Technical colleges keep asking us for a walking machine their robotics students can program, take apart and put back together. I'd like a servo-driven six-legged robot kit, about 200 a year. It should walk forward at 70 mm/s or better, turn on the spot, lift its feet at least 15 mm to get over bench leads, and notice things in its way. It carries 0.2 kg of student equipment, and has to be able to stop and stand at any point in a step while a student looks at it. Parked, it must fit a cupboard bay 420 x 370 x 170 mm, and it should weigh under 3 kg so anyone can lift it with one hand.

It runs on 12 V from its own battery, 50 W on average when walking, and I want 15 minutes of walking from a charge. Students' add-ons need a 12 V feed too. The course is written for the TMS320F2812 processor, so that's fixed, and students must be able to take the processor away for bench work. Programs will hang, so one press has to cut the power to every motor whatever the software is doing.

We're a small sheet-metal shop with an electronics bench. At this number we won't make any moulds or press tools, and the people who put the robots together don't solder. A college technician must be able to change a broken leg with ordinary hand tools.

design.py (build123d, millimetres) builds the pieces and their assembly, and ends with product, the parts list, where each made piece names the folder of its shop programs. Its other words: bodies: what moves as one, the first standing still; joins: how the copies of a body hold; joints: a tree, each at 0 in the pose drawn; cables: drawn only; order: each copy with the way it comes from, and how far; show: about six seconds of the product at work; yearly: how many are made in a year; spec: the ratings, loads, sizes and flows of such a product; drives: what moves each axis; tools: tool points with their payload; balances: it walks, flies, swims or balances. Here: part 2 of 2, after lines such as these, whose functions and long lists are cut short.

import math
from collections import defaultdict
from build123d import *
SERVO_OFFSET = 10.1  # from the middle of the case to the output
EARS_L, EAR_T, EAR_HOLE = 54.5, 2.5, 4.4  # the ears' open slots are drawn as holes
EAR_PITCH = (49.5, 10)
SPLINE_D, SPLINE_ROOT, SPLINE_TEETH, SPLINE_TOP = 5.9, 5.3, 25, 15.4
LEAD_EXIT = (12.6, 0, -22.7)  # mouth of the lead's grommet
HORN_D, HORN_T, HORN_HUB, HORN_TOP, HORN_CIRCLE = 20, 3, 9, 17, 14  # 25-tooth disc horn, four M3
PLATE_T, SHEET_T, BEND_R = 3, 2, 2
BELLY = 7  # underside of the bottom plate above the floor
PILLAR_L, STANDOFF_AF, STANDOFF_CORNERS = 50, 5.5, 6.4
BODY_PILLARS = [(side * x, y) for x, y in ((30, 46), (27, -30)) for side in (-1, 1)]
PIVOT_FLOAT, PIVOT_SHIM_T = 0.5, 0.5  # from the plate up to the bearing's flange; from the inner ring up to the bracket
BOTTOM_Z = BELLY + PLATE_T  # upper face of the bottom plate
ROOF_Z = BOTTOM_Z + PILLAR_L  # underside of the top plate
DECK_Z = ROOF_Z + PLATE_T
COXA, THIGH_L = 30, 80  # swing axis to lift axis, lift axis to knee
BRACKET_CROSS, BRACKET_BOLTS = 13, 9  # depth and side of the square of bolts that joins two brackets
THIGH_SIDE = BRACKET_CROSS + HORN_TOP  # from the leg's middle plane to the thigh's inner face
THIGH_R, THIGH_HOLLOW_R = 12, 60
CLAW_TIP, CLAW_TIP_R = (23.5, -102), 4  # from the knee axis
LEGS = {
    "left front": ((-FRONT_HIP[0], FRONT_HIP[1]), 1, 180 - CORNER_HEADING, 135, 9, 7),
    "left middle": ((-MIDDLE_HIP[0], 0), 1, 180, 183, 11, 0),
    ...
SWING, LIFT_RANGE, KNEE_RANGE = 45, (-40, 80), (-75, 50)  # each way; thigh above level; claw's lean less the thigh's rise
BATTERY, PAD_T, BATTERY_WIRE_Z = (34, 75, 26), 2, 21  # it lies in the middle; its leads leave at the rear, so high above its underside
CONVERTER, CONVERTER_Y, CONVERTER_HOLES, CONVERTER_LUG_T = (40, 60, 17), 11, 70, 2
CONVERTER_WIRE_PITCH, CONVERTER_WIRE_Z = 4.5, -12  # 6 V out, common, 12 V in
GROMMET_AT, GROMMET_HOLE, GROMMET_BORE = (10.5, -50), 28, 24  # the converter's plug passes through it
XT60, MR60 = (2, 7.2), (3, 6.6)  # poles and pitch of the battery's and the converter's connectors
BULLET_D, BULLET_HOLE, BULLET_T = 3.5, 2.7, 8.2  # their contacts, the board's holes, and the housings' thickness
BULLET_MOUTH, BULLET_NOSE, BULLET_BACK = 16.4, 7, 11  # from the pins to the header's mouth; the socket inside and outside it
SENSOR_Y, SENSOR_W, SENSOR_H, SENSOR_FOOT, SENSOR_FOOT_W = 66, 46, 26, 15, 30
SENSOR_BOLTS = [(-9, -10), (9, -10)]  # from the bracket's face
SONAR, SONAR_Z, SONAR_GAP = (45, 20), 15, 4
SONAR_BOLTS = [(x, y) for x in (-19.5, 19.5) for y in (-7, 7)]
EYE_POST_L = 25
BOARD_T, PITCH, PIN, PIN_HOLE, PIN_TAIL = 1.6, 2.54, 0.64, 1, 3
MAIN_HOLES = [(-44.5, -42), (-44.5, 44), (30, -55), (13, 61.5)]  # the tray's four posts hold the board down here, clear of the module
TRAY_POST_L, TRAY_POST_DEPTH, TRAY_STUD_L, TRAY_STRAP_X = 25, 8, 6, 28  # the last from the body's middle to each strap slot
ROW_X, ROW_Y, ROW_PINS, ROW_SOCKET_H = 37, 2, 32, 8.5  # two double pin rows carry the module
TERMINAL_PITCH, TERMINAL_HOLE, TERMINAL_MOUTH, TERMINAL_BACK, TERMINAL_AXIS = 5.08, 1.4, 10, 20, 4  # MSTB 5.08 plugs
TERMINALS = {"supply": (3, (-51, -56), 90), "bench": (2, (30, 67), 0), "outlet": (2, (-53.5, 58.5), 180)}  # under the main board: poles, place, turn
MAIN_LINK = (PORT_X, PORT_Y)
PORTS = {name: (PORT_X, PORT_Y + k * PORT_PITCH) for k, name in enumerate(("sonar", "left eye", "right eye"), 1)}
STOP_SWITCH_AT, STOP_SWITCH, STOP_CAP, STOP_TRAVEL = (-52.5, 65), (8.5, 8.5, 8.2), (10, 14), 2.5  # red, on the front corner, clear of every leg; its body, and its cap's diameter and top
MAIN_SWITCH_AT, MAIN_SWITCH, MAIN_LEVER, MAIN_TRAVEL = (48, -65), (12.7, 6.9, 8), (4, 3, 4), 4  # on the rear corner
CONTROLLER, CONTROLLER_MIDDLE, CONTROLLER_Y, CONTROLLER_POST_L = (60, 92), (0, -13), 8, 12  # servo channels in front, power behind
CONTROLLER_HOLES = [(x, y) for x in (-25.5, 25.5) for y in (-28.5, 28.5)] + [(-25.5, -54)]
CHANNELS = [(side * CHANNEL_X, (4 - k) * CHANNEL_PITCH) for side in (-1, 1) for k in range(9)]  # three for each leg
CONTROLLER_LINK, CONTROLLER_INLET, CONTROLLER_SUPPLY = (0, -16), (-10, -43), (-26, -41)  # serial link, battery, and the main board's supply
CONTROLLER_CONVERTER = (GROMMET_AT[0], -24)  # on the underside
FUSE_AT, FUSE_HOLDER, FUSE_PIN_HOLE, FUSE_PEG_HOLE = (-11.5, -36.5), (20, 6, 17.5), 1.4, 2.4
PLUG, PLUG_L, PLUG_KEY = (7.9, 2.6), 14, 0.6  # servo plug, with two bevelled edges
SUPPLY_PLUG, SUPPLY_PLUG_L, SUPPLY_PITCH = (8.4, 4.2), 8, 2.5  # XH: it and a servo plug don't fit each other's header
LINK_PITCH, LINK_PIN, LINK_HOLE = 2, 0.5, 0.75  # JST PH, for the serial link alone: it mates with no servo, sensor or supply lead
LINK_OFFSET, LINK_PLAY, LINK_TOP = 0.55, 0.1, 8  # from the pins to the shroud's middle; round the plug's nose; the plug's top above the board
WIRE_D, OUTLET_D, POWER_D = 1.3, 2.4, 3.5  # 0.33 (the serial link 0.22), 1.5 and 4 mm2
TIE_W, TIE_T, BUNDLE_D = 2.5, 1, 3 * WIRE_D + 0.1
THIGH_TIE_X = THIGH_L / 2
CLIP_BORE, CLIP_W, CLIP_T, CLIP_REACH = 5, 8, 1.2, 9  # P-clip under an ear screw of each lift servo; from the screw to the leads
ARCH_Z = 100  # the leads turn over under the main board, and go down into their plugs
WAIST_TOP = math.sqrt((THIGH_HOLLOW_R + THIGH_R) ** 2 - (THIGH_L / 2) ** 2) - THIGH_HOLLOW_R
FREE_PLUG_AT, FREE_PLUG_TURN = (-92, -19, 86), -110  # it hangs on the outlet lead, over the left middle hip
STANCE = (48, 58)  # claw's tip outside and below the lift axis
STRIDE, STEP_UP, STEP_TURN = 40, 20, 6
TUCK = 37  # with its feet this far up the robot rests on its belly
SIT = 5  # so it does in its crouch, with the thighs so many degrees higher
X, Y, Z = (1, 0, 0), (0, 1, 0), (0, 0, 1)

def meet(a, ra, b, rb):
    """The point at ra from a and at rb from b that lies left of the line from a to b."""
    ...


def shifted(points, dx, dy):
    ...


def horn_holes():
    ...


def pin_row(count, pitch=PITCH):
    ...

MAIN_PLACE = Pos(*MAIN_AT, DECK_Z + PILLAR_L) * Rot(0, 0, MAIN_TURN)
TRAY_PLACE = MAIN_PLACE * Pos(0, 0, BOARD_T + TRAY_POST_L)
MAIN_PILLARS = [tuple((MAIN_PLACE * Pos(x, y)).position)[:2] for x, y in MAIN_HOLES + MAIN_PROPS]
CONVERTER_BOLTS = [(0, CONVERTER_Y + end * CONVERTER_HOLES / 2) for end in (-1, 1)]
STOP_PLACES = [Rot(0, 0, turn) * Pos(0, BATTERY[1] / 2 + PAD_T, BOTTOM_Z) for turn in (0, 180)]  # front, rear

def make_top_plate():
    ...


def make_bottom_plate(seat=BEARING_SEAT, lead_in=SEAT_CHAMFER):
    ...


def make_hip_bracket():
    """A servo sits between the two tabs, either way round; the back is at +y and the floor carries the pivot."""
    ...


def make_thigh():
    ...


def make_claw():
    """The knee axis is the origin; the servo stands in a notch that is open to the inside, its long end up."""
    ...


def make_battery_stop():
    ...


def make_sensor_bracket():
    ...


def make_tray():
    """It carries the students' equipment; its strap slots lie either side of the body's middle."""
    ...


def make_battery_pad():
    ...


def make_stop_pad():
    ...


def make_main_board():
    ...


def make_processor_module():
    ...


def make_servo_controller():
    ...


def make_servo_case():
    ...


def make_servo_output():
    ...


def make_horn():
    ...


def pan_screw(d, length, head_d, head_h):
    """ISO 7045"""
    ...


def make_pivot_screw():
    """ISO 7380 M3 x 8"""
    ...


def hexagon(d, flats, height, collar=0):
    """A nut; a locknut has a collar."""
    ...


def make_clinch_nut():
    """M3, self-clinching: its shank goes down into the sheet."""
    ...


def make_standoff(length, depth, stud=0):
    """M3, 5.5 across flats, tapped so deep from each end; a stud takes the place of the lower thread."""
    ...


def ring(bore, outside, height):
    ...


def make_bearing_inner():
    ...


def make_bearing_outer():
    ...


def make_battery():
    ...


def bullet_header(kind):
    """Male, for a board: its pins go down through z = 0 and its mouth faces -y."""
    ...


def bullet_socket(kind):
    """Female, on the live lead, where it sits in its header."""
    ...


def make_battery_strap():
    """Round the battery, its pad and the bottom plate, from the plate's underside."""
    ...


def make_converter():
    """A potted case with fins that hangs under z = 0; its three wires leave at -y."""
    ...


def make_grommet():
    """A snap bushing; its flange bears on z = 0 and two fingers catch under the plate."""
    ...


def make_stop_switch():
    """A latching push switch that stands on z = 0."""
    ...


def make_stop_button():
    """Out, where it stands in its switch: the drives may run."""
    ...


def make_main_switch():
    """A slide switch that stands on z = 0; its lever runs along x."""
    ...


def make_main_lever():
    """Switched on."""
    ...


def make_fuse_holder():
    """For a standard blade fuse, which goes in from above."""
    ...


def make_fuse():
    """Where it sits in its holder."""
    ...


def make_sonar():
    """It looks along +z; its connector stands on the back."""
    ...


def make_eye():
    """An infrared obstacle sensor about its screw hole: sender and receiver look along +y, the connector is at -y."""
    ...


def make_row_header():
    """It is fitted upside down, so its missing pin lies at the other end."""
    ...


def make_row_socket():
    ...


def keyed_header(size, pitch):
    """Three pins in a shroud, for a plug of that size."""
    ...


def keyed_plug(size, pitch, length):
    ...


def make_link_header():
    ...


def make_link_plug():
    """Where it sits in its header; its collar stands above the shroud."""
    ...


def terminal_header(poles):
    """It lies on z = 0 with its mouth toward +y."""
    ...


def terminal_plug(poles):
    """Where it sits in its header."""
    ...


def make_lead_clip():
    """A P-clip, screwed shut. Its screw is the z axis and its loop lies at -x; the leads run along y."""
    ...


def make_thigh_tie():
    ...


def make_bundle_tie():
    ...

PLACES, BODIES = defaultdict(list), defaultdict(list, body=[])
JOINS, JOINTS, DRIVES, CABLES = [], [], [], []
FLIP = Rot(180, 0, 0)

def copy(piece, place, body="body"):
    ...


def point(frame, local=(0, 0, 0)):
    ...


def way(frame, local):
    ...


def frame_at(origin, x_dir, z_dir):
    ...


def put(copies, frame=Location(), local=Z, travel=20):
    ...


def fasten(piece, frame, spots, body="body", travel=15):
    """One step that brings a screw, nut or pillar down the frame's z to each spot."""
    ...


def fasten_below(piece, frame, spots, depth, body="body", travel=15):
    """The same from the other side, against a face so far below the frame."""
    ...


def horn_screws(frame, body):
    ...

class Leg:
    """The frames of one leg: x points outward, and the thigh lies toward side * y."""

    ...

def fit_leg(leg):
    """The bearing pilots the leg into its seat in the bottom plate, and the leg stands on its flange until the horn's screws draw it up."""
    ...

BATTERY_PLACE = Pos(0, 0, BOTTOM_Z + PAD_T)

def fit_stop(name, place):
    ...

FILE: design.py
def build_belly():
    """The bottom plate with the battery, which stays unplugged until the last step.
    With the rear legs swung forward and the rear stop unscrewed, the battery draws out backward."""
    plate = copy("Bottom plate", Pos(0, 0, BELLY))
    pad, battery, strap = copy("Battery pad", Pos(0, 0, BOTTOM_Z)), copy("Battery", BATTERY_PLACE), copy("Battery strap", Pos(0, 0, BELLY))
    JOINS.extend([[pad, plate, "glue"], [strap, battery, "tie"]])  # the strap closes on itself by hook and loop
    steps = [put([plate]), put([pad]), *fit_stop("front stop", STOP_PLACES[0]), put([battery], local=(0, -1, 0), travel=80)]
    return steps + [*fit_stop("rear stop", STOP_PLACES[1]), {"put": [strap], "in_place": "wound"}]


CONVERTER_PLACE = Pos(0, CONVERTER_Y, ROOF_Z)
SENSOR_PLACE = Pos(0, SENSOR_Y, DECK_Z)
SONAR_PLACE = SENSOR_PLACE * frame_at((0, SONAR_GAP, SONAR_Z), X, Y) * Rot(0, 0, 180)
EYE_PLACES = [SENSOR_PLACE * Pos(x, y, SHEET_T + EYE_POST_L) for x, y in SENSOR_BOLTS]


def build_deck():
    """The top plate is fitted out aside and comes down over the six horns. The pillars' lower screws go in last, once the hips have
    lined the plates up; without them the belly comes off, and then any leg by the four screws of its horn."""
    plate, face, roof = copy("Top plate", Pos(0, 0, ROOF_Z)), Pos(0, 0, DECK_Z), Pos(0, 0, ROOF_Z)
    grommet = copy("Grommet", Pos(*GROMMET_AT, DECK_Z))
    JOINS.append([grommet, plate, "snap"])
    posts, feet = shifted(CONTROLLER_HOLES, 0, CONTROLLER_Y), shifted(SENSOR_BOLTS, 0, SENSOR_Y)
    sonar_face = SONAR_PLACE * Pos(0, 0, -SONAR_GAP)
    sensor = [put([copy("Sensor bracket", SENSOR_PLACE)]), fasten("Sonar spacer", sonar_face, SONAR_BOLTS), put([copy("Sonar", SONAR_PLACE)], SONAR_PLACE)]
    sensor += [fasten("Sonar screw", SONAR_PLACE * Pos(0, 0, BOARD_T), SONAR_BOLTS), fasten_below("Sonar nut", sonar_face, SONAR_BOLTS, SHEET_T)]
    steps = [put([plate]), put([grommet]), put([copy("Converter", CONVERTER_PLACE)], FLIP)]
    steps += [fasten_below("Plate screw", roof, CONVERTER_BOLTS, CONVERTER_LUG_T, travel=25), fasten("Nut", face, CONVERTER_BOLTS)]
    steps += [fasten_below("Pillar", face, BODY_PILLARS, PLATE_T), fasten("Plate screw", face, BODY_PILLARS)]
    steps += [fasten("Controller post", face, posts), fasten("Board pillar", face, MAIN_PILLARS), fasten_below("Plate screw", face, posts + MAIN_PILLARS, PLATE_T)]
    steps += [put(["@sensor"]), fasten("Eye post", face * Pos(0, 0, SHEET_T), feet), fasten_below("Long screw", face, feet, PLATE_T)]
    steps += [put([copy("Eye", place) for place in EYE_PLACES]), fasten("Short screw", face * Pos(0, 0, SHEET_T + EYE_POST_L + BOARD_T), feet)]
    controller, mounting = build_controller()
    groups = [{"group": "sensor", "steps": sensor}, controller, {"group": "deck", "steps": steps + mounting}]
    return [*groups, put(["@deck"], travel=110), *[horn_screws(leg.swing_horn, "body") for leg in legs], fasten_below("Plate screw", Pos(0, 0, BOTTOM_Z), BODY_PILLARS, PLATE_T)]


CONTROLLER_PLACE = Pos(0, CONTROLLER_Y, DECK_Z + CONTROLLER_POST_L)
CONTROLLER_TOP = CONTROLLER_PLACE * Pos(0, 0, BOARD_T)
INLET_PLACE, FUSE_PLACE = CONTROLLER_TOP * Pos(*CONTROLLER_INLET), CONTROLLER_TOP * Pos(*FUSE_AT)
SUPPLY_PLACE = CONTROLLER_TOP * Pos(*CONTROLLER_SUPPLY) * Rot(0, 0, -90)
CONVERTER_PORT = CONTROLLER_PLACE * Pos(*CONTROLLER_CONVERTER) * Rot(0, 180, 0)
CHANNEL_PLACES = [CONTROLLER_TOP * Pos(x, y) * Rot(0, 0, 180 * (x > 0)) for x, y in CHANNELS]
CONTROLLER_LINK_PLACE, MAIN_LINK_PLACE = CONTROLLER_TOP * Pos(*CONTROLLER_LINK), MAIN_PLACE * Pos(*MAIN_LINK) * FLIP
PORT_PLACES = {name: MAIN_PLACE * Pos(*at) * FLIP for name, at in PORTS.items()}
TERMINAL_PLACES = {name: MAIN_PLACE * Pos(*at) * Rot(0, 0, turn) * Rot(0, 180, 0) for name, (_, at, turn) in TERMINALS.items()}


def solder(board, piece, places):
    parts = [copy(piece, place) for place in places]
    JOINS.extend([part, board, "solder"] for part in parts)
    return parts, put(parts, places[0], travel=10)


def plug_in(piece, headers, places, local=Z, travel=9):
    plugs = [copy(piece, place) for place in places]
    JOINS.extend([plug, header, "press"] for plug, header in zip(plugs, headers))  # spring contacts that part by hand
    return put(plugs, places[0], local, travel)


def build_controller():
    """The board as a group, and the steps that mount it on the top plate and plug the converter into it."""
    controller = copy("Servo controller", CONTROLLER_PLACE)
    parts = {"Lead header": CHANNEL_PLACES, "Link header": [CONTROLLER_LINK_PLACE], "Supply header": [SUPPLY_PLACE], "Battery plug": [INLET_PLACE], "Converter plug": [CONVERTER_PORT], "Fuse holder": [FUSE_PLACE]}
    steps = [put([controller]), *[solder(controller, piece, places)[1] for piece, places in parts.items()], plug_in("Fuse", ["Fuse holder-1"], [FUSE_PLACE], travel=15)]
    mounting = [put(["@controller"], travel=50), fasten("Short screw", CONTROLLER_TOP, CONTROLLER_HOLES), plug_in("Converter socket", ["Converter plug-1"], [CONVERTER_PORT], (0, -1, 0))]
    return {"group": "controller", "steps": steps}, mounting


def plug_controller():
    headers = [f"Lead header-{k + 1}" for k in range(len(CHANNEL_PLACES))]
    steps = [plug_in("Lead plug", headers, [place * Pos(0, 0, PITCH) for place in CHANNEL_PLACES]), plug_in("Link plug", ["Link header-1"], [CONTROLLER_LINK_PLACE])]
    return steps + [plug_in("Supply plug", ["Supply header-1"], [SUPPLY_PLACE * Pos(0, 0, PITCH)])]


def fit_switch(board, name, pieces, place, axis, travel):
    """Solders a switch to the board; 0 on its joint is on."""
    unit = [copy(pieces[0], place), copy(pieces[1], place, name)]
    JOINS.append([unit[0], board, "solder"])
    JOINTS.append({"name": name, "type": "slide", "on": "body", "moves": name, "at": tuple(point(place, (0, 0, 10))), "axis": tuple(way(place, axis)), "range": [0, travel], "holds_by": unit})
    return put(unit, place, travel=10)


def build_main_board():
    """Every lead is plugged in at the board's edge once it is screwed down, and unplugged there before it is lifted with the module on it."""
    main, top = copy("Main board", MAIN_PLACE), MAIN_PLACE * Pos(0, 0, BOARD_T)
    sockets, soldering = solder(main, "Row socket", [top * Pos(side * ROW_X, ROW_Y) for side in (-1, 1)])
    ports, port_soldering = solder(main, "Lead header", list(PORT_PLACES.values()))
    link, link_soldering = solder(main, "Link header", [MAIN_LINK_PLACE])
    fitting = [put([main]), soldering, port_soldering, link_soldering]
    fitting.append(fit_switch(main, "main switch", ("Main switch", "Main lever"), top * Pos(*MAIN_SWITCH_AT), X, MAIN_TRAVEL))
    fitting.append(fit_switch(main, "stop switch", ("Stop switch", "Stop button"), top * Pos(*STOP_SWITCH_AT), (0, 0, -1), STOP_TRAVEL))
    plugging = [plug_in("Lead plug", ports, [place * Pos(0, 0, PITCH) for place in PORT_PLACES.values()]), plug_in("Link plug", link, [MAIN_LINK_PLACE])]
    for name, place in TERMINAL_PLACES.items():
        size = {2: "Two", 3: "Three"}[TERMINALS[name][0]]
        header, soldering = solder(main, f"{size} pole header", [place])
        fitting.append(soldering)
        plugging.append(plug_in(f"{size} pole plug", header, [place], Y))
    steps = [{"group": "main board", "steps": fitting}, put(["@main board"], travel=50), fasten("Tray post", top, MAIN_HOLES), *plugging]

    above = top * Pos(0, 0, ROW_SOCKET_H + PITCH)
    module = copy("Processor module", above)
    rows, soldering = solder(module, "Row header", [above * Pos(side * ROW_X, ROW_Y) * FLIP for side in (-1, 1)])
    JOINS.extend([row, socket, "press"] for row, socket in zip(rows, sockets))  # spring contacts that part by hand
    tray_steps = [put([copy("Tray", TRAY_PLACE)]), fasten("Short screw", TRAY_PLACE * Pos(0, 0, SHEET_T), MAIN_HOLES)]  # it comes off before the module does
    return steps + [{"group": "module", "steps": [put([module]), soldering]}, put(["@module"]), *tray_steps]


# Leads


BROWN, RED, ORANGE, YELLOW, BLACK = "#6b3420 plastic", "#c8301f plastic", "#e8742a plastic", "#d8c04a plastic", "black plastic"


def cable(d, finish, *points):
    CABLES.append({"d": d, "finish": finish, "through": [[body, tuple(Vector(at)), tuple(Vector(heading).normalized())] for body, at, heading, *_ in points]})


def ribbon(points, colours=(BROWN, RED, ORANGE), d=WIRE_D, poles=None):
    """Wires side by side. Each point is (body, place, heading, across); without across the ribbon runs on untwisted.
    At the last point the colours follow one another along across. poles: their pitch at the two ends."""
    laid, across, before = [], None, None
    for body, at, heading, given in points:
        heading = Vector(heading).normalized()
        if before is not None:
            across -= (before + heading) * (across.dot(heading) / (1 + before.dot(heading)))
        if given is not None:
            sense = 1 if across is None or across.dot(Vector(given)) >= 0 else -1
            across = Vector(given) * sense
        laid.append((body, Vector(at), heading, across))
        before = heading
    first, last = poles or (d, d)
    pitches = [first, (first + d) / 2] + [d] * (len(laid) - 4) + [(d + last) / 2, last]
    for (offset, _), finish in zip(pin_row(len(colours), sense), colours):
        cable(d, finish, *[(body, at + across * offset * pitch, heading) for (body, at, heading, across), pitch in zip(laid, pitches)])


def on_body(frame, at, heading, across=None):
    return ("body", point(frame, at), way(frame, heading), across and way(frame, across))


def via(at, heading, across=None):
    return on_body(Location(), at, heading, across)


def arch_between(a, b, height):
    middle, span = (a + b) / 2, b - a
    return via((middle.X, middle.Y, height), (span.X, span.Y, 0))


def into_plug(header, top=PITCH + PLUG_L):
    return on_body(header, (0, 0, top), (0, 0, -1), X)


def out_of_plug(header, top):
    return on_body(header, (0, 0, top), Z, X)


# The three leads of each leg are tied to a pillar of the main board, so that no pull reaches their plugs: pillar, its flat, height
BUNDLES = {"left front": (1, 180, 83), "left middle": (0, 120, 85), "left rear": (0, 300, 90), "right front": (3, 180, 86), "right middle": (4, 60, 86), "right rear": (2, 180, 90)}


def lay_leg_leads(leg, headers):
    """The servos' own leads, cut to length. The swing and knee leads pass the top plate in the clip on the lift servo, and the lift lead
    behind its bracket, all on the side of the hip that never turns toward the plate; above it they close in on the swing axis."""
    pillar, side, height = BUNDLES[leg.name]
    around = Pos(*MAIN_PILLARS[pillar], height) * Rot(0, 0, side - 90) * Pos(0, BUNDLE_D / 2)
    bundle = around * Pos(0, STANDOFF_AF / 2)
    waist = (THIGH_TIE_X, THIGH_SIDE - WIRE_D / 2 - 0.1, (WAIST_TOP - THIGH_R) / 2)
    clip = Vector(COXA - EAR_PITCH[1] / 2 - CLIP_REACH, BRACKET_CROSS + EAR_T + CLIP_T + CLIP_BORE / 2, SERVO_OFFSET + EAR_PITCH[0] / 2)
    clipped = lambda layer: [leg.via("hip", tuple(clip + Vector(0, layer * WIRE_D / 2, end * CLIP_W)), Z, X) for end in (-1, 0.6)]
    knee_loop = [leg.via("shin", (-3, -5, -26), (-0.2, 1, -0.4)), leg.via("shin", (-3, 16, -26), (0, 1, 0.5)), leg.via("shin", (-13, 23, -13), (-1, 1, -0.25))]
    lift_loop = [leg.via("hip", (29, 26.5, 15), (-1, 0, -0.3)), leg.via("hip", (17, 24, 0), (-0.2, 0, -1), Y), leg.via("hip", (11.5, 23.5, -6), (-1, 0, 0)), leg.via("hip", (6.5, 23.5, 1), (0.1, 0, 1))]
    behind = [leg.via("hip", (COXA, -15, -18.5), (0, -1, 0)), leg.via("hip", (COXA, -22, -10), Z), leg.via("hip", (COXA, -21, 28), Z)]
    routes = {  # each loop holds the slack for its joint's whole range
        "swing": ("hip", [leg.via("hip", (0, 21.5, 0), Z), *clipped(-1), leg.via("hip", (7, 9, 52), (-1, -1, 0))]),
        "lift": ("hip", [*behind, leg.via("hip", (10, -7, 52), (-1, 0.6, 0))]),
        "knee": ("shin", [*knee_loop, leg.via("thigh", waist, (-1, 0, 0), Z), *lift_loop, *clipped(1), leg.via("hip", (7, 9, 54), (-1, -1, 0))]),
    }
    for layer, header, (joint, (link, route)) in zip((1, -1, 0), headers, routes.items()):
        servo = leg.servos[joint]
        start = (f"{leg.name} {link}", point(servo, LEAD_EXIT), way(servo, X), way(servo, Y))
        arch = arch_between(point(bundle, (0, 9 + layer * WIRE_D, 0)), header.position, ARCH_Z + layer * WIRE_D)
        under = point(bundle, (0, 3.5 + layer * WIRE_D, -8))
        inward = (under - Vector(*leg.at, under.Z)).normalized()
        sag = via(tuple(under - inward * 7), tuple(inward))
        ribbon([start, *route, sag, on_body(bundle, (0, layer * WIRE_D, 0), Z, X), arch, into_plug(header)])
    tie = copy("Bundle tie", around)
    JOINS.append([tie, f"Board pillar-{pillar + 1}", "tie"])
    return tie


def lay_supply():
    """Battery and converter come with their plugs on their own leads, so nothing is soldered in the robot."""
    back, entry = (0, -1, 0), (0, -BULLET_MOUTH - BULLET_BACK, BULLET_T / 2)
    pack = on_body(BATTERY_PLACE, (0, -BATTERY[1] / 2, BATTERY_WIRE_Z), back, X)
    route = [via((0, -60, 33), back), via((-1, -76, 48), Z), via((-5, -77, 66), (-0.2, 0, 1), X)]  # up behind the top plate, where the hips don't reach
    ribbon([pack, *route, on_body(INLET_PLACE, entry, Y, X)], (RED, BLACK), POWER_D, (POWER_D, XT60[1]))

    case = on_body(CONVERTER_PLACE, (GROMMET_AT[0], -CONVERTER[1] / 2, CONVERTER_WIRE_Z), back, X)
    socket = on_body(CONVERTER_PORT, entry, Y, (-1, 0, 0))
    low, high = case[1].Z, socket[1].Z
    route = [via((GROMMET_AT[0], socket[1].Y, low), back), via((GROMMET_AT[0], socket[1].Y - (high - low) / 2, (low + high) / 2), Z)]
    ribbon([case, *route, socket], (YELLOW, BLACK, RED), POWER_D, (CONVERTER_WIRE_PITCH, MR60[1]))

    plug, top = TERMINAL_PLACES["supply"], on_body(SUPPLY_PLACE, (0, 0, PITCH + SUPPLY_PLUG_L), Z, X)
    route = [via((-34, -42, 94), (-1, -0.8, 0)), on_body(plug, (0, TERMINAL_BACK - 2, 19), Y), on_body(plug, (0, TERMINAL_BACK + 7, 11), (0, 0, -1), X)]
    ribbon([top, *route, on_body(plug, (0, TERMINAL_BACK - 3, TERMINAL_AXIS), back, X)], (ORANGE, BROWN, RED), WIRE_D, (SUPPLY_PITCH, TERMINAL_PITCH))


def lay_board_leads():
    """The serial link and the sensors' leads, and the outlet lead along the main board's left edge."""
    below = lambda header: on_body(header, (0, -8, PITCH + PLUG_L + 7), Y)
    route = [via((5, -14, 99), (1, -1, 0)), via((26, -17, 92), (1, 0, -0.2)), via((52, -10, 89), (1, 0.2, 0)), below(MAIN_LINK_PLACE)]
    ribbon([out_of_plug(CONTROLLER_LINK_PLACE, LINK_TOP), *route, into_plug(MAIN_LINK_PLACE, LINK_TOP)], poles=(LINK_PITCH,) * 2)
    round_corner = lambda k: [via((22, 44, 84 + 2 * k), X), via((47, 44, 84 + 2 * k), (1, -0.2, 0)), via((59 + 2 * k, 29, 85 + 2 * k), (0.2, -1, 0))]
    ribbon([on_body(SONAR_PLACE, (0, 0, -6), (0, 0, -1), X), via((0, 53, 79), (0, -1, 0.2)), *round_corner(0), below(PORT_PLACES["sonar"]), into_plug(PORT_PLACES["sonar"])])
    for k, (eye, port) in enumerate(zip(EYE_PLACES, ("left eye", "right eye")), 1):
        ribbon([on_body(eye, (0, -9, BOARD_T + 2), (0, -1, 0), X), on_body(eye, (6, -16, 0), (1, 0, -0.4)), *round_corner(k)[1:], below(PORT_PLACES[port]), into_plug(PORT_PLACES[port])])
    free = Pos(*FREE_PLUG_AT) * Rot(0, 0, FREE_PLUG_TURN)
    entry = (0, TERMINAL_BACK - 3, TERMINAL_AXIS)
    route = [on_body(TERMINAL_PLACES["outlet"], (0, TERMINAL_BACK + 5, TERMINAL_AXIS), Y, X), via((-50, 14, 107), (-0.5, -1, -0.1)), via((-64, -8, 104), (-0.2, -1, -0.1))]
    route += [on_body(free, (-5, 32, 12), (1, 0, -1)), on_body(free, (0, 22, TERMINAL_AXIS), (0, -1, 0), X)]
    ribbon([on_body(TERMINAL_PLACES["outlet"], entry, Y, X), *route, on_body(free, entry, (0, -1, 0), X)], (YELLOW, RED), OUTLET_D, (TERMINAL_PITCH,) * 2)
    return put([copy("Two pole plug", free)], travel=70)


legs = [Leg(name) for name in LEGS]
ORDER = build_belly() + [step for leg in legs for step in fit_leg(leg)] + build_deck() + plug_controller()
ORDER += [{"put": [lay_leg_leads(leg, CHANNEL_PLACES[3 * k : 3 * k + 3]) for k, leg in enumerate(legs)], "in_place": "tied"}]
ORDER += build_main_board() + [lay_board_leads()]
ORDER += [plug_in("Battery socket", ["Battery plug-1"], [INLET_PLACE], (0, -1, 0))]  # the first step at which anything is live
lay_supply()


# The walk


def angle_of(v):
    return math.degrees(math.atan2(v.Y, v.X))


def pose(leg, heading, rise, lean):
    swing = (heading - leg.heading + 180) % 360 - 180
    return {f"{leg.name} {joint}": round(angle, 1) for joint, angle in (("swing", swing), ("lift", rise - leg.rise), ("knee", lean - rise - leg.lean + leg.rise))}


def foot(leg, forward=0, turn=0, up=0):
    """The angles that put the claw's tip on its place in the stance, moved forward, turned about the body and raised."""
    aside = leg.side * (BRACKET_CROSS - PLATE_T / 2)  # the claw lies beside the swing axis
    place = Vector(leg.at) + Vector(COXA + STANCE[0], aside).rotate(Axis.Z, leg.neutral)
    reach = place.rotate(Axis.Z, turn) + Vector(0, forward) - Vector(leg.at)
    along = math.sqrt(reach.length**2 - aside**2)
    tip = Vector(along - COXA, up - STANCE[1])
    knee = meet((0, 0), THIGH_L, tip, Vector(CLAW_TIP).length)
    return pose(leg, angle_of(reach) - angle_of(Vector(along, aside)), angle_of(knee), angle_of(tip - knee) - angle_of(Vector(CLAW_TIP)))


def move(seconds, poses):
    return {"move": {joint: angle for angles in poses for joint, angle in angles.items()}, "seconds": seconds}


def tripod_cycle(forward=0, turn=0):
    """Every other leg swings ahead through the air while the rest push back; then they change."""
    for lead, ahead, up in ((1, 0, STEP_UP), (1, 1, 0), (-1, 0, STEP_UP), (-1, 1, 0)):
        senses = [lead * (-1) ** k for k in range(len(legs))]
        yield move(0.25, [foot(leg, sense * ahead * forward, sense * ahead * turn, up * (sense > 0)) for leg, sense in zip(legs, senses)])


def sitting():
    return [pose(leg, leg.heading, leg.rise + SIT, leg.lean + SIT) if leg.rise + SIT < LIFT_RANGE[1] else pose(leg, leg.heading, leg.rise, leg.lean) for leg in legs]


waver = legs[-1]
SHOW = [
    move(0.2, sitting()),  # settles on its belly
    move(0.3, [foot(leg, up=TUCK) for leg in legs]),  # draws its feet in
    move(0.6, [foot(leg) for leg in legs]),  # stands up
    *tripod_cycle(forward=STRIDE / 2),  # walks
    *tripod_cycle(forward=STRIDE / 2),
    *tripod_cycle(turn=STEP_TURN),  # turns on the spot
    move(0.25, [foot(leg, up=STEP_UP * (k % 2 == 0)) for k, leg in enumerate(legs)]),
    move(0.2, [foot(leg) for leg in legs]),
    move(0.5, [pose(waver, waver.neutral - 25, 50, 85)]),  # waves
    move(0.4, [pose(waver, waver.neutral + 10, 60, 45)]),
    move(0.4, [pose(waver, waver.neutral - 25, 50, 85)]),
    move(0.5, [foot(waver)]),
    move(0.6, [foot(leg, up=TUCK) for leg in legs]),  # sits down
    move(0.3, sitting()),  # and rests on its belly, where the servos bear only the legs
]


if __name__ == "__main__":

    def copies(name, piece):
        return [place * piece for place in PLACES[name]]

    assembly = Compound(children=[
        *copies("Bottom plate", make_bottom_plate()),  # Bottom plate
        *copies("Top plate", make_top_plate()),  # Top plate
        *copies("Hip bracket", make_hip_bracket()),  # Hip bracket
        *copies("Thigh", make_thigh()),  # Thigh
        *copies("Claw", make_claw()),  # Claw
        *copies("Battery stop", make_battery_stop()),  # Battery stop
        *copies("Stop pad", make_stop_pad()),  # Stop pad
        *copies("Sensor bracket", make_sensor_bracket()),  # Sensor bracket
        *copies("Tray", make_tray()),  # Tray
        *copies("Battery pad", make_battery_pad()),  # Battery pad
        *copies("Main board", make_main_board()),  # Main board
        *copies("Processor module", make_processor_module()),  # Processor module
        *copies("Servo controller", make_servo_controller()),  # Servo controller
        *copies("Servo case", make_servo_case()),  # Servo case
        *copies("Servo output", make_servo_output()),  # Servo output
        *copies("Lift servo case", make_servo_case()),  # Lift servo case
        *copies("Lift servo output", make_servo_output()),  # Lift servo output
        *copies("Horn", make_horn()),  # Horn
        *copies("Bearing outer ring", make_bearing_outer()),  # Bearing outer ring
        *copies("Bearing inner ring", make_bearing_inner()),  # Bearing inner ring
        *copies("Pivot screw", make_pivot_screw()),  # Pivot screw
        *copies("Pivot spacer", ring(3, 6, PIVOT_SHIM_T)),  # Pivot spacer
        *copies("Pivot nut", make_clinch_nut()),  # Pivot nut
        *copies("Stop nut", make_clinch_nut()),  # Stop nut
        *copies("Bracket screw", pan_screw(2.5, 6, 5, 2.1)),  # Bracket screw
        *copies("Bracket nut", hexagon(2.5, 5, 2)),  # Bracket nut
        *copies("Ear screw", pan_screw(4, 10, 8, 3.1)),  # Ear screw
        *copies("Claw screw", pan_screw(4, 12, 8, 3.1)),  # Claw screw
        *copies("Ear nut", hexagon(4, 7, 3.2, collar=1.8)),  # Ear nut
        *copies("Short screw", pan_screw(3, 6, 5.6, 2.4)),  # Short screw
        *copies("Plate screw", pan_screw(3, 8, 5.6, 2.4)),  # Plate screw
        *copies("Long screw", pan_screw(3, 10, 5.6, 2.4)),  # Long screw
        *copies("Nut", hexagon(3, 5.5, 2.4)),  # Nut
        *copies("Pillar", make_standoff(PILLAR_L, 8)),  # Pillar
        *copies("Board pillar", make_standoff(PILLAR_L, 8)),  # Board pillar
        *copies("Controller post", make_standoff(CONTROLLER_POST_L, 6)),  # Controller post
        *copies("Eye post", make_standoff(EYE_POST_L, 8)),  # Eye post
        *copies("Tray post", make_standoff(TRAY_POST_L, TRAY_POST_DEPTH, TRAY_STUD_L)),  # Tray post
        *copies("Battery", make_battery()),  # Battery
        *copies("Battery socket", bullet_socket(XT60)),  # Battery socket
        *copies("Battery plug", bullet_header(XT60)),  # Battery plug
        *copies("Battery strap", make_battery_strap()),  # Battery strap
        *copies("Converter", make_converter()),  # Converter
        *copies("Converter socket", bullet_socket(MR60)),  # Converter socket
        *copies("Converter plug", bullet_header(MR60)),  # Converter plug
        *copies("Grommet", make_grommet()),  # Grommet
        *copies("Main switch", make_main_switch()),  # Main switch
        *copies("Main lever", make_main_lever()),  # Main lever
        *copies("Stop switch", make_stop_switch()),  # Stop switch
        *copies("Stop button", make_stop_button()),  # Stop button
        *copies("Fuse holder", make_fuse_holder()),  # Fuse holder
        *copies("Fuse", make_fuse()),  # Fuse
        *copies("Sonar", make_sonar()),  # Sonar
        *copies("Sonar spacer", ring(2.2, 4, SONAR_GAP)),  # Sonar spacer
        *copies("Sonar screw", pan_screw(2, 10, 4, 1.6)),  # Sonar screw
        *copies("Sonar nut", hexagon(2, 4, 1.6)),  # Sonar nut
        *copies("Eye", make_eye()),  # Eye
        *copies("Row socket", make_row_socket()),  # Row socket
        *copies("Row header", make_row_header()),  # Row header
        *copies("Lead header", keyed_header(PLUG, PITCH)),  # Lead header
        *copies("Lead plug", keyed_plug(PLUG, PITCH, PLUG_L)),  # Lead plug
        *copies("Link header", make_link_header()),  # Link header
        *copies("Link plug", make_link_plug()),  # Link plug
        *copies("Supply header", keyed_header(SUPPLY_PLUG, SUPPLY_PITCH)),  # Supply header
        *copies("Supply plug", keyed_plug(SUPPLY_PLUG, SUPPLY_PITCH, SUPPLY_PLUG_L)),  # Supply plug
        *copies("Two pole header", terminal_header(2)),  # Two pole header
        *copies("Two pole plug", terminal_plug(2)),  # Two pole plug
        *copies("Three pole header", terminal_header(3)),  # Three pole header
        *copies("Three pole plug", terminal_plug(3)),  # Three pole plug
        *copies("Lead clip", make_lead_clip()),  # Lead clip
        *copies("Thigh tie", make_thigh_tie()),  # Thigh tie
        *copies("Bundle tie", make_bundle_tie()),  # Bundle tie
    ])


def thread(male, d, pitch, start, end):
    return {"male": male, "d": d, "pitch": pitch, "from": list(start), "to": list(end)}


def standoff(length, depth, grams, material="aluminium", finish="black anodised"):
    ends = [thread(False, 3, 0.5, (0, 0, 0), (0, 0, depth)), thread(False, 3, 0.5, (0, 0, length), (0, 0, length - depth))]
    return {"bought": f"hexagon standoff M3 x {length}, female-female, 5.5 across flats, {material}", "material": material, "finish": finish, "grams": grams, "threads": ends}


def bought(name, material, finish, grams, **more):
    return {"bought": name, "material": material, "finish": finish, "grams": grams, **more}


def fastener(name):
    return {"bought": name, "finish": "blackened steel"}


def anodised(folder):
    return {"folder": folder, "material": "aluminium 5052-H32", "finish": "black anodised"}


SERVO = "hobby servo standard 55 g, metal gears, 1 N m"
LIFT_SERVO = "hobby servo standard 60 g, digital, 180 deg, 2 N m"  # at 6.8 V
SPLINE_THREAD = [thread(False, 3, 0.5, (0, 0, SPLINE_TOP), (0, 0, SPLINE_TOP - 5.3))]
BEARING = "flanged ball bearing F693ZZ, 3 x 8 x 4"
MAIN = "slide switch SPDT, 12.7 x 6.9, 4 mm travel, lever 4, 3 A"
STOP = "PCB latching push switch 8.5 x 8.5, self-locking, round cap, 0.5 A 30 V"
TIE = "cable tie 2.5 x 100, nylon, 80 N"

product = {
    "name": "Six-legged teaching robot",
    "yearly": 200,
    "pieces": {
        "Bottom plate": anodised("bottom_plate"),
        "Top plate": anodised("top_plate"),
        "Hip bracket": anodised("hip_bracket"),
        "Thigh": anodised("thigh"),
        "Claw": anodised("claw"),  # its tip is then dipped in liquid rubber
        "Battery stop": anodised("battery_stop"),
        "Sensor bracket": anodised("sensor_bracket"),
        "Tray": anodised("tray"),
        "Battery pad": {"folder": "battery_pad", "material": "foam", "finish": "black foam"},
        "Stop pad": {"folder": "stop_pad", "material": "foam", "finish": "black foam"},
        "Main board": {"folder": "main_board", "material": "FR4", "finish": "#174a86 mask"},
        "Processor module": {"folder": "processor_module", "material": "FR4", "finish": "#174a86 mask"},
        "Servo controller": {"folder": "servo_controller", "material": "FR4", "finish": "#174a86 mask"},
        # A bought piece has one material and one finish, those of most of it
        "Servo case": bought(SERVO, "pa6, glass-filled", "black plastic", 54.3),
        "Servo output": bought(SERVO, "brass", "brass", 0.7, threads=SPLINE_THREAD),
        "Lift servo case": bought(LIFT_SERVO, "pa6, glass-filled", "black plastic", 59.3),
        "Lift servo output": bought(LIFT_SERVO, "brass", "brass", 0.7, threads=SPLINE_THREAD),
        "Horn": bought("servo disc horn 20 mm, 25 teeth, four M3 on 14", "aluminium", "black anodised", 2.4, threads=[thread(False, 3, 0.5, (p.X, p.Y, HORN_TOP), (p.X, p.Y, HORN_TOP - HORN_T)) for p in horn_holes()]),
        "Bearing outer ring": bought(BEARING, "bearing steel", "steel", 0.7),
        "Bearing inner ring": bought(BEARING, "bearing steel", "steel", 0.2),
        "Pivot screw": fastener("ISO7380 M3x8"),
        "Pivot spacer": bought("shim ring 3 x 6 x 0.5, steel, DIN 988", "steel", "steel", 0.08),
        "Pivot nut": {"bought": "CLINCH M3"},
        "Stop nut": {"bought": "CLINCH M3"},
        "Bracket screw": fastener("ISO7045 M2.5x6"),
        "Bracket nut": fastener("ISO4032 M2.5"),
        "Ear screw": fastener("ISO7045 M4x10"),
        "Claw screw": fastener("ISO7045 M4x12"),
        "Ear nut": fastener("ISO10511 M4"),
        "Short screw": fastener("ISO7045 M3x6"),
        "Plate screw": fastener("ISO7045 M3x8"),
        "Long screw": fastener("ISO7045 M3x10"),
        "Nut": fastener("ISO4032 M3"),
        "Pillar": standoff(PILLAR_L, 8, 3.3),
        "Board pillar": standoff(PILLAR_L, 8, 3.3),
        "Controller post": standoff(CONTROLLER_POST_L, 6, 0.52),
        "Eye post": standoff(EYE_POST_L, 8, 4.82, "brass", "brass"),
        "Tray post": bought(f"hexagon standoff M3 x {TRAY_POST_L}, male-female, stud {TRAY_STUD_L}, 5.5 across flats, aluminium", "aluminium", "black anodised", 1.7, threads=[thread(True, 3, 0.5, (0, 0, 0), (0, 0, -TRAY_STUD_L)), thread(False, 3, 0.5, (0, 0, TRAY_POST_L), (0, 0, TRAY_POST_L - TRAY_POST_DEPTH))]),
        "Battery": bought("lithium polymer battery pack 3S 11.1 V 1500 mAh 25C, with protection board, balancer and thermistor", "lithium polymer", "dark grey plastic", 130),
        "Battery socket": bought("XT60 battery connector, female, 2 poles, keyed, 30 A, 60 A peak", "pa66 and brass", "black plastic", 3.4),
        "Battery plug": bought("XT60PW board connector, male, angled, 2 poles, keyed, 30 A, 60 A peak", "pa66 and brass", "black plastic", 4),
        "Battery strap": bought("hook-and-loop strap 20 x 200", "nylon webbing", "black fabric", 3, flexible=True),
        "Converter": bought("step-down converter (UBEC) 12 V to 6 V 25 A, 50 A peak, short-circuit proof, in a finned aluminium case", "aluminium", "black anodised", 75),
        "Converter socket": bought("MR60 power connector, female, 3 poles, keyed, 30 A, 60 A peak", "pa66 and brass", "black plastic", 4),
        "Converter plug": bought("MR60PW board connector, male, angled, 3 poles, keyed, 30 A, 60 A peak", "pa66 and brass", "black plastic", 5),
        "Grommet": bought("snap-in cable grommet for a 28 mm hole, bore 24, 3 mm panel, nylon", "pa66", "black plastic", 1.5),
        "Main switch": bought(MAIN, "pa66 and steel", "black plastic", 1.54),
        "Main lever": bought(MAIN, "pa66", "black plastic", 0.3),
        "Stop switch": bought(STOP, "pa66", "black plastic", 0.97),
        "Stop button": bought(STOP, "pa66", RED, 0.3),
        "Fuse holder": bought("board fuse holder for a standard blade fuse, 30 A", "pa66 and brass", "black plastic", 3),
        "Fuse": bought("blade fuse ATO 30 A 32 V", "pa66 and zinc", "#3f9a6c plastic", 1.4),
        "Sonar": bought("ultrasonic ranging module 40 kHz, 5 V 15 mA, three-wire", "FR4 and aluminium", "aluminium", 9),
        "Sonar spacer": bought("round spacer M2 x 4, bore 2.2, outside 4, nylon", "pa66", "white plastic", 0.04),
        "Sonar screw": fastener("ISO7045 M2x10"),
        "Sonar nut": fastener("ISO4032 M2"),
        "Eye": bought("infrared obstacle sensor module, 5 V 20 mA, three-wire", "FR4", "dark blue plastic", 3),
        "Row socket": bought("pin header, female 2x32, 2.54 mm pitch, 8.5 mm high, with a polarising plug", "pbt and bronze", "black plastic", 2.7),
        "Row header": bought("pin header 2x32, 2.54 mm pitch, straight, one pin left out", "brass and pbt", "tin", 3.8),
        "Lead header": bought("shrouded servo header, 3 pins, 2.54 mm pitch, keyed, 3 A", "brass and pbt", "black plastic", 0.4),
        "Lead plug": bought("servo plug, 3 pins, 2.54 mm pitch, keyed, 3 A", "pa66 and brass", "black plastic", 0.4),

        "Link header": bought("JST PH header, 3 pins, 2.0 mm pitch, keyed, 2 A", "brass and pa66", "white plastic", 0.2),
        "Link plug": bought("JST PH plug, 3 pins, 2.0 mm pitch, keyed, 2 A", "pa66 and bronze", "white plastic", 0.2),
        "Supply header": bought("JST XH header, 3 pins, 2.5 mm pitch, keyed, 3 A", "brass and pa66", "white plastic", 0.4),
        "Supply plug": bought("JST XH plug, 3 pins, 2.5 mm pitch, keyed, 3 A", "pa66 and brass", "white plastic", 0.3),
        "Two pole header": bought("pluggable terminal header, 2 poles, 5.08 mm, 12 A", "pa66 and brass", "#3f9a6c plastic", 0.8),
        "Two pole plug": bought("pluggable terminal plug, 2 poles, 5.08 mm, keyed, 12 A", "pa66 and brass", "#3f9a6c plastic", 3.3),
        "Three pole header": bought("pluggable terminal header, 3 poles, 5.08 mm, 12 A", "pa66 and brass", "#3f9a6c plastic", 1.2),
        "Three pole plug": bought("pluggable terminal plug, 3 poles, 5.08 mm, keyed, 12 A", "pa66 and brass", "#3f9a6c plastic", 5),
        "Lead clip": bought("nylon P-clip 5 mm, 8 wide, M4, black", "pa66", "black plastic", 0.5),
        "Thigh tie": bought(TIE, "pa66", "black plastic", 0.2, flexible=True),
        "Bundle tie": bought(TIE, "pa66", "black plastic", 0.2, flexible=True),
    },
    "bodies": BODIES,
    "joins": JOINS,  # screws without a locknut also get threadlocker, which is not listed
    "joints": JOINTS,
    "drives": DRIVES,
    "tools": [{"on": "Tray-1", "at": [0, 0, TRAY_PLACE.position.Z + SHEET_T], "payload_kg": 0.2}],
    "balances": True,
    # Rails
    #   12 V, 30 A fuse: battery 3S 11.1 V, 37 A -> 4 mm2 -> XT60 plug -> blade fuse -> power transistor, all three on the servo controller -> MR60 plug
    #     -> 4 mm2 -> converter. 27 A with all 18 servos stalled. The robot has no charging socket: the pack is unplugged, and its XT60 goes into
    #     the 12.6 V 1.5 A charger of the set. Its protection board balances the cells and ends a discharge.
    #   6 V, 25 A and 50 A peak: converter -> 4 mm2 -> MR60 plug -> planes of the servo controller -> a resettable fuse for each servo (holds 1.5 A, trips at 3 A).
    #   12 V logic, 2 A fuse on the servo controller: -> 0.33 mm2 -> three-pole plug of the main board -> main switch -> its regulator and its outlet lead.
    #     The bench plug takes a 12 V supply for this rail alone, behind a diode; its lead is not part of the robot.
    #   12 V run line, 30 mA: main switch -> stop switch -> third wire of that lead. It alone turns the power transistor on, and it feeds the
    #     servo controller's chip, which thus doesn't feel the 6 V rail.
    #   5 V, 1 A: step-down regulator on the main board, for the sensors and the processor module, which makes its own 3.3 V and then 1.9 V.
    # Drives and inputs
    #   18 servos, 1 A loaded and 2.5 A stalled, so 18 A and 45 A in all: the driver and the potentiometer are inside each; a three-wire lead
    #     (0 V, 6 V, pulse) to its own channel of the servo controller, in the order swing, lift, knee for each leg. They have no brakes.
    #   Servo controller: serial link (0 V, out, in) from the main board's link port, with a JST PH plug at each end, which fits no other header.
    #   Sonar and two infrared eyes: a three-wire lead each (0 V, 5 V, signal) to their ports under the main board's right edge.
    #   Infrared receiver and 2.4 GHz radio, for remote control: soldered to the main board, on its 3.3 V.
    #   Stop switch, the red button on top: pressed, it latches and opens the run line, which cuts the converter and the pulses without any program.
    #     So does a broken or unplugged lead. The processor stays on and senses the run line.
    "cables": CABLES,
    "order": ORDER,  # wiring, and centring each servo before its horn goes on, have no steps
    "show": SHOW,  # 80 mm/s; on three legs with the payload a lift servo holds 0.52 N m at most and a knee servo 0.33, so it may pause at any step
    "spec": {"size": [370, 330, 150], "grams": 2250, "volts": 12, "watts": 50},
}
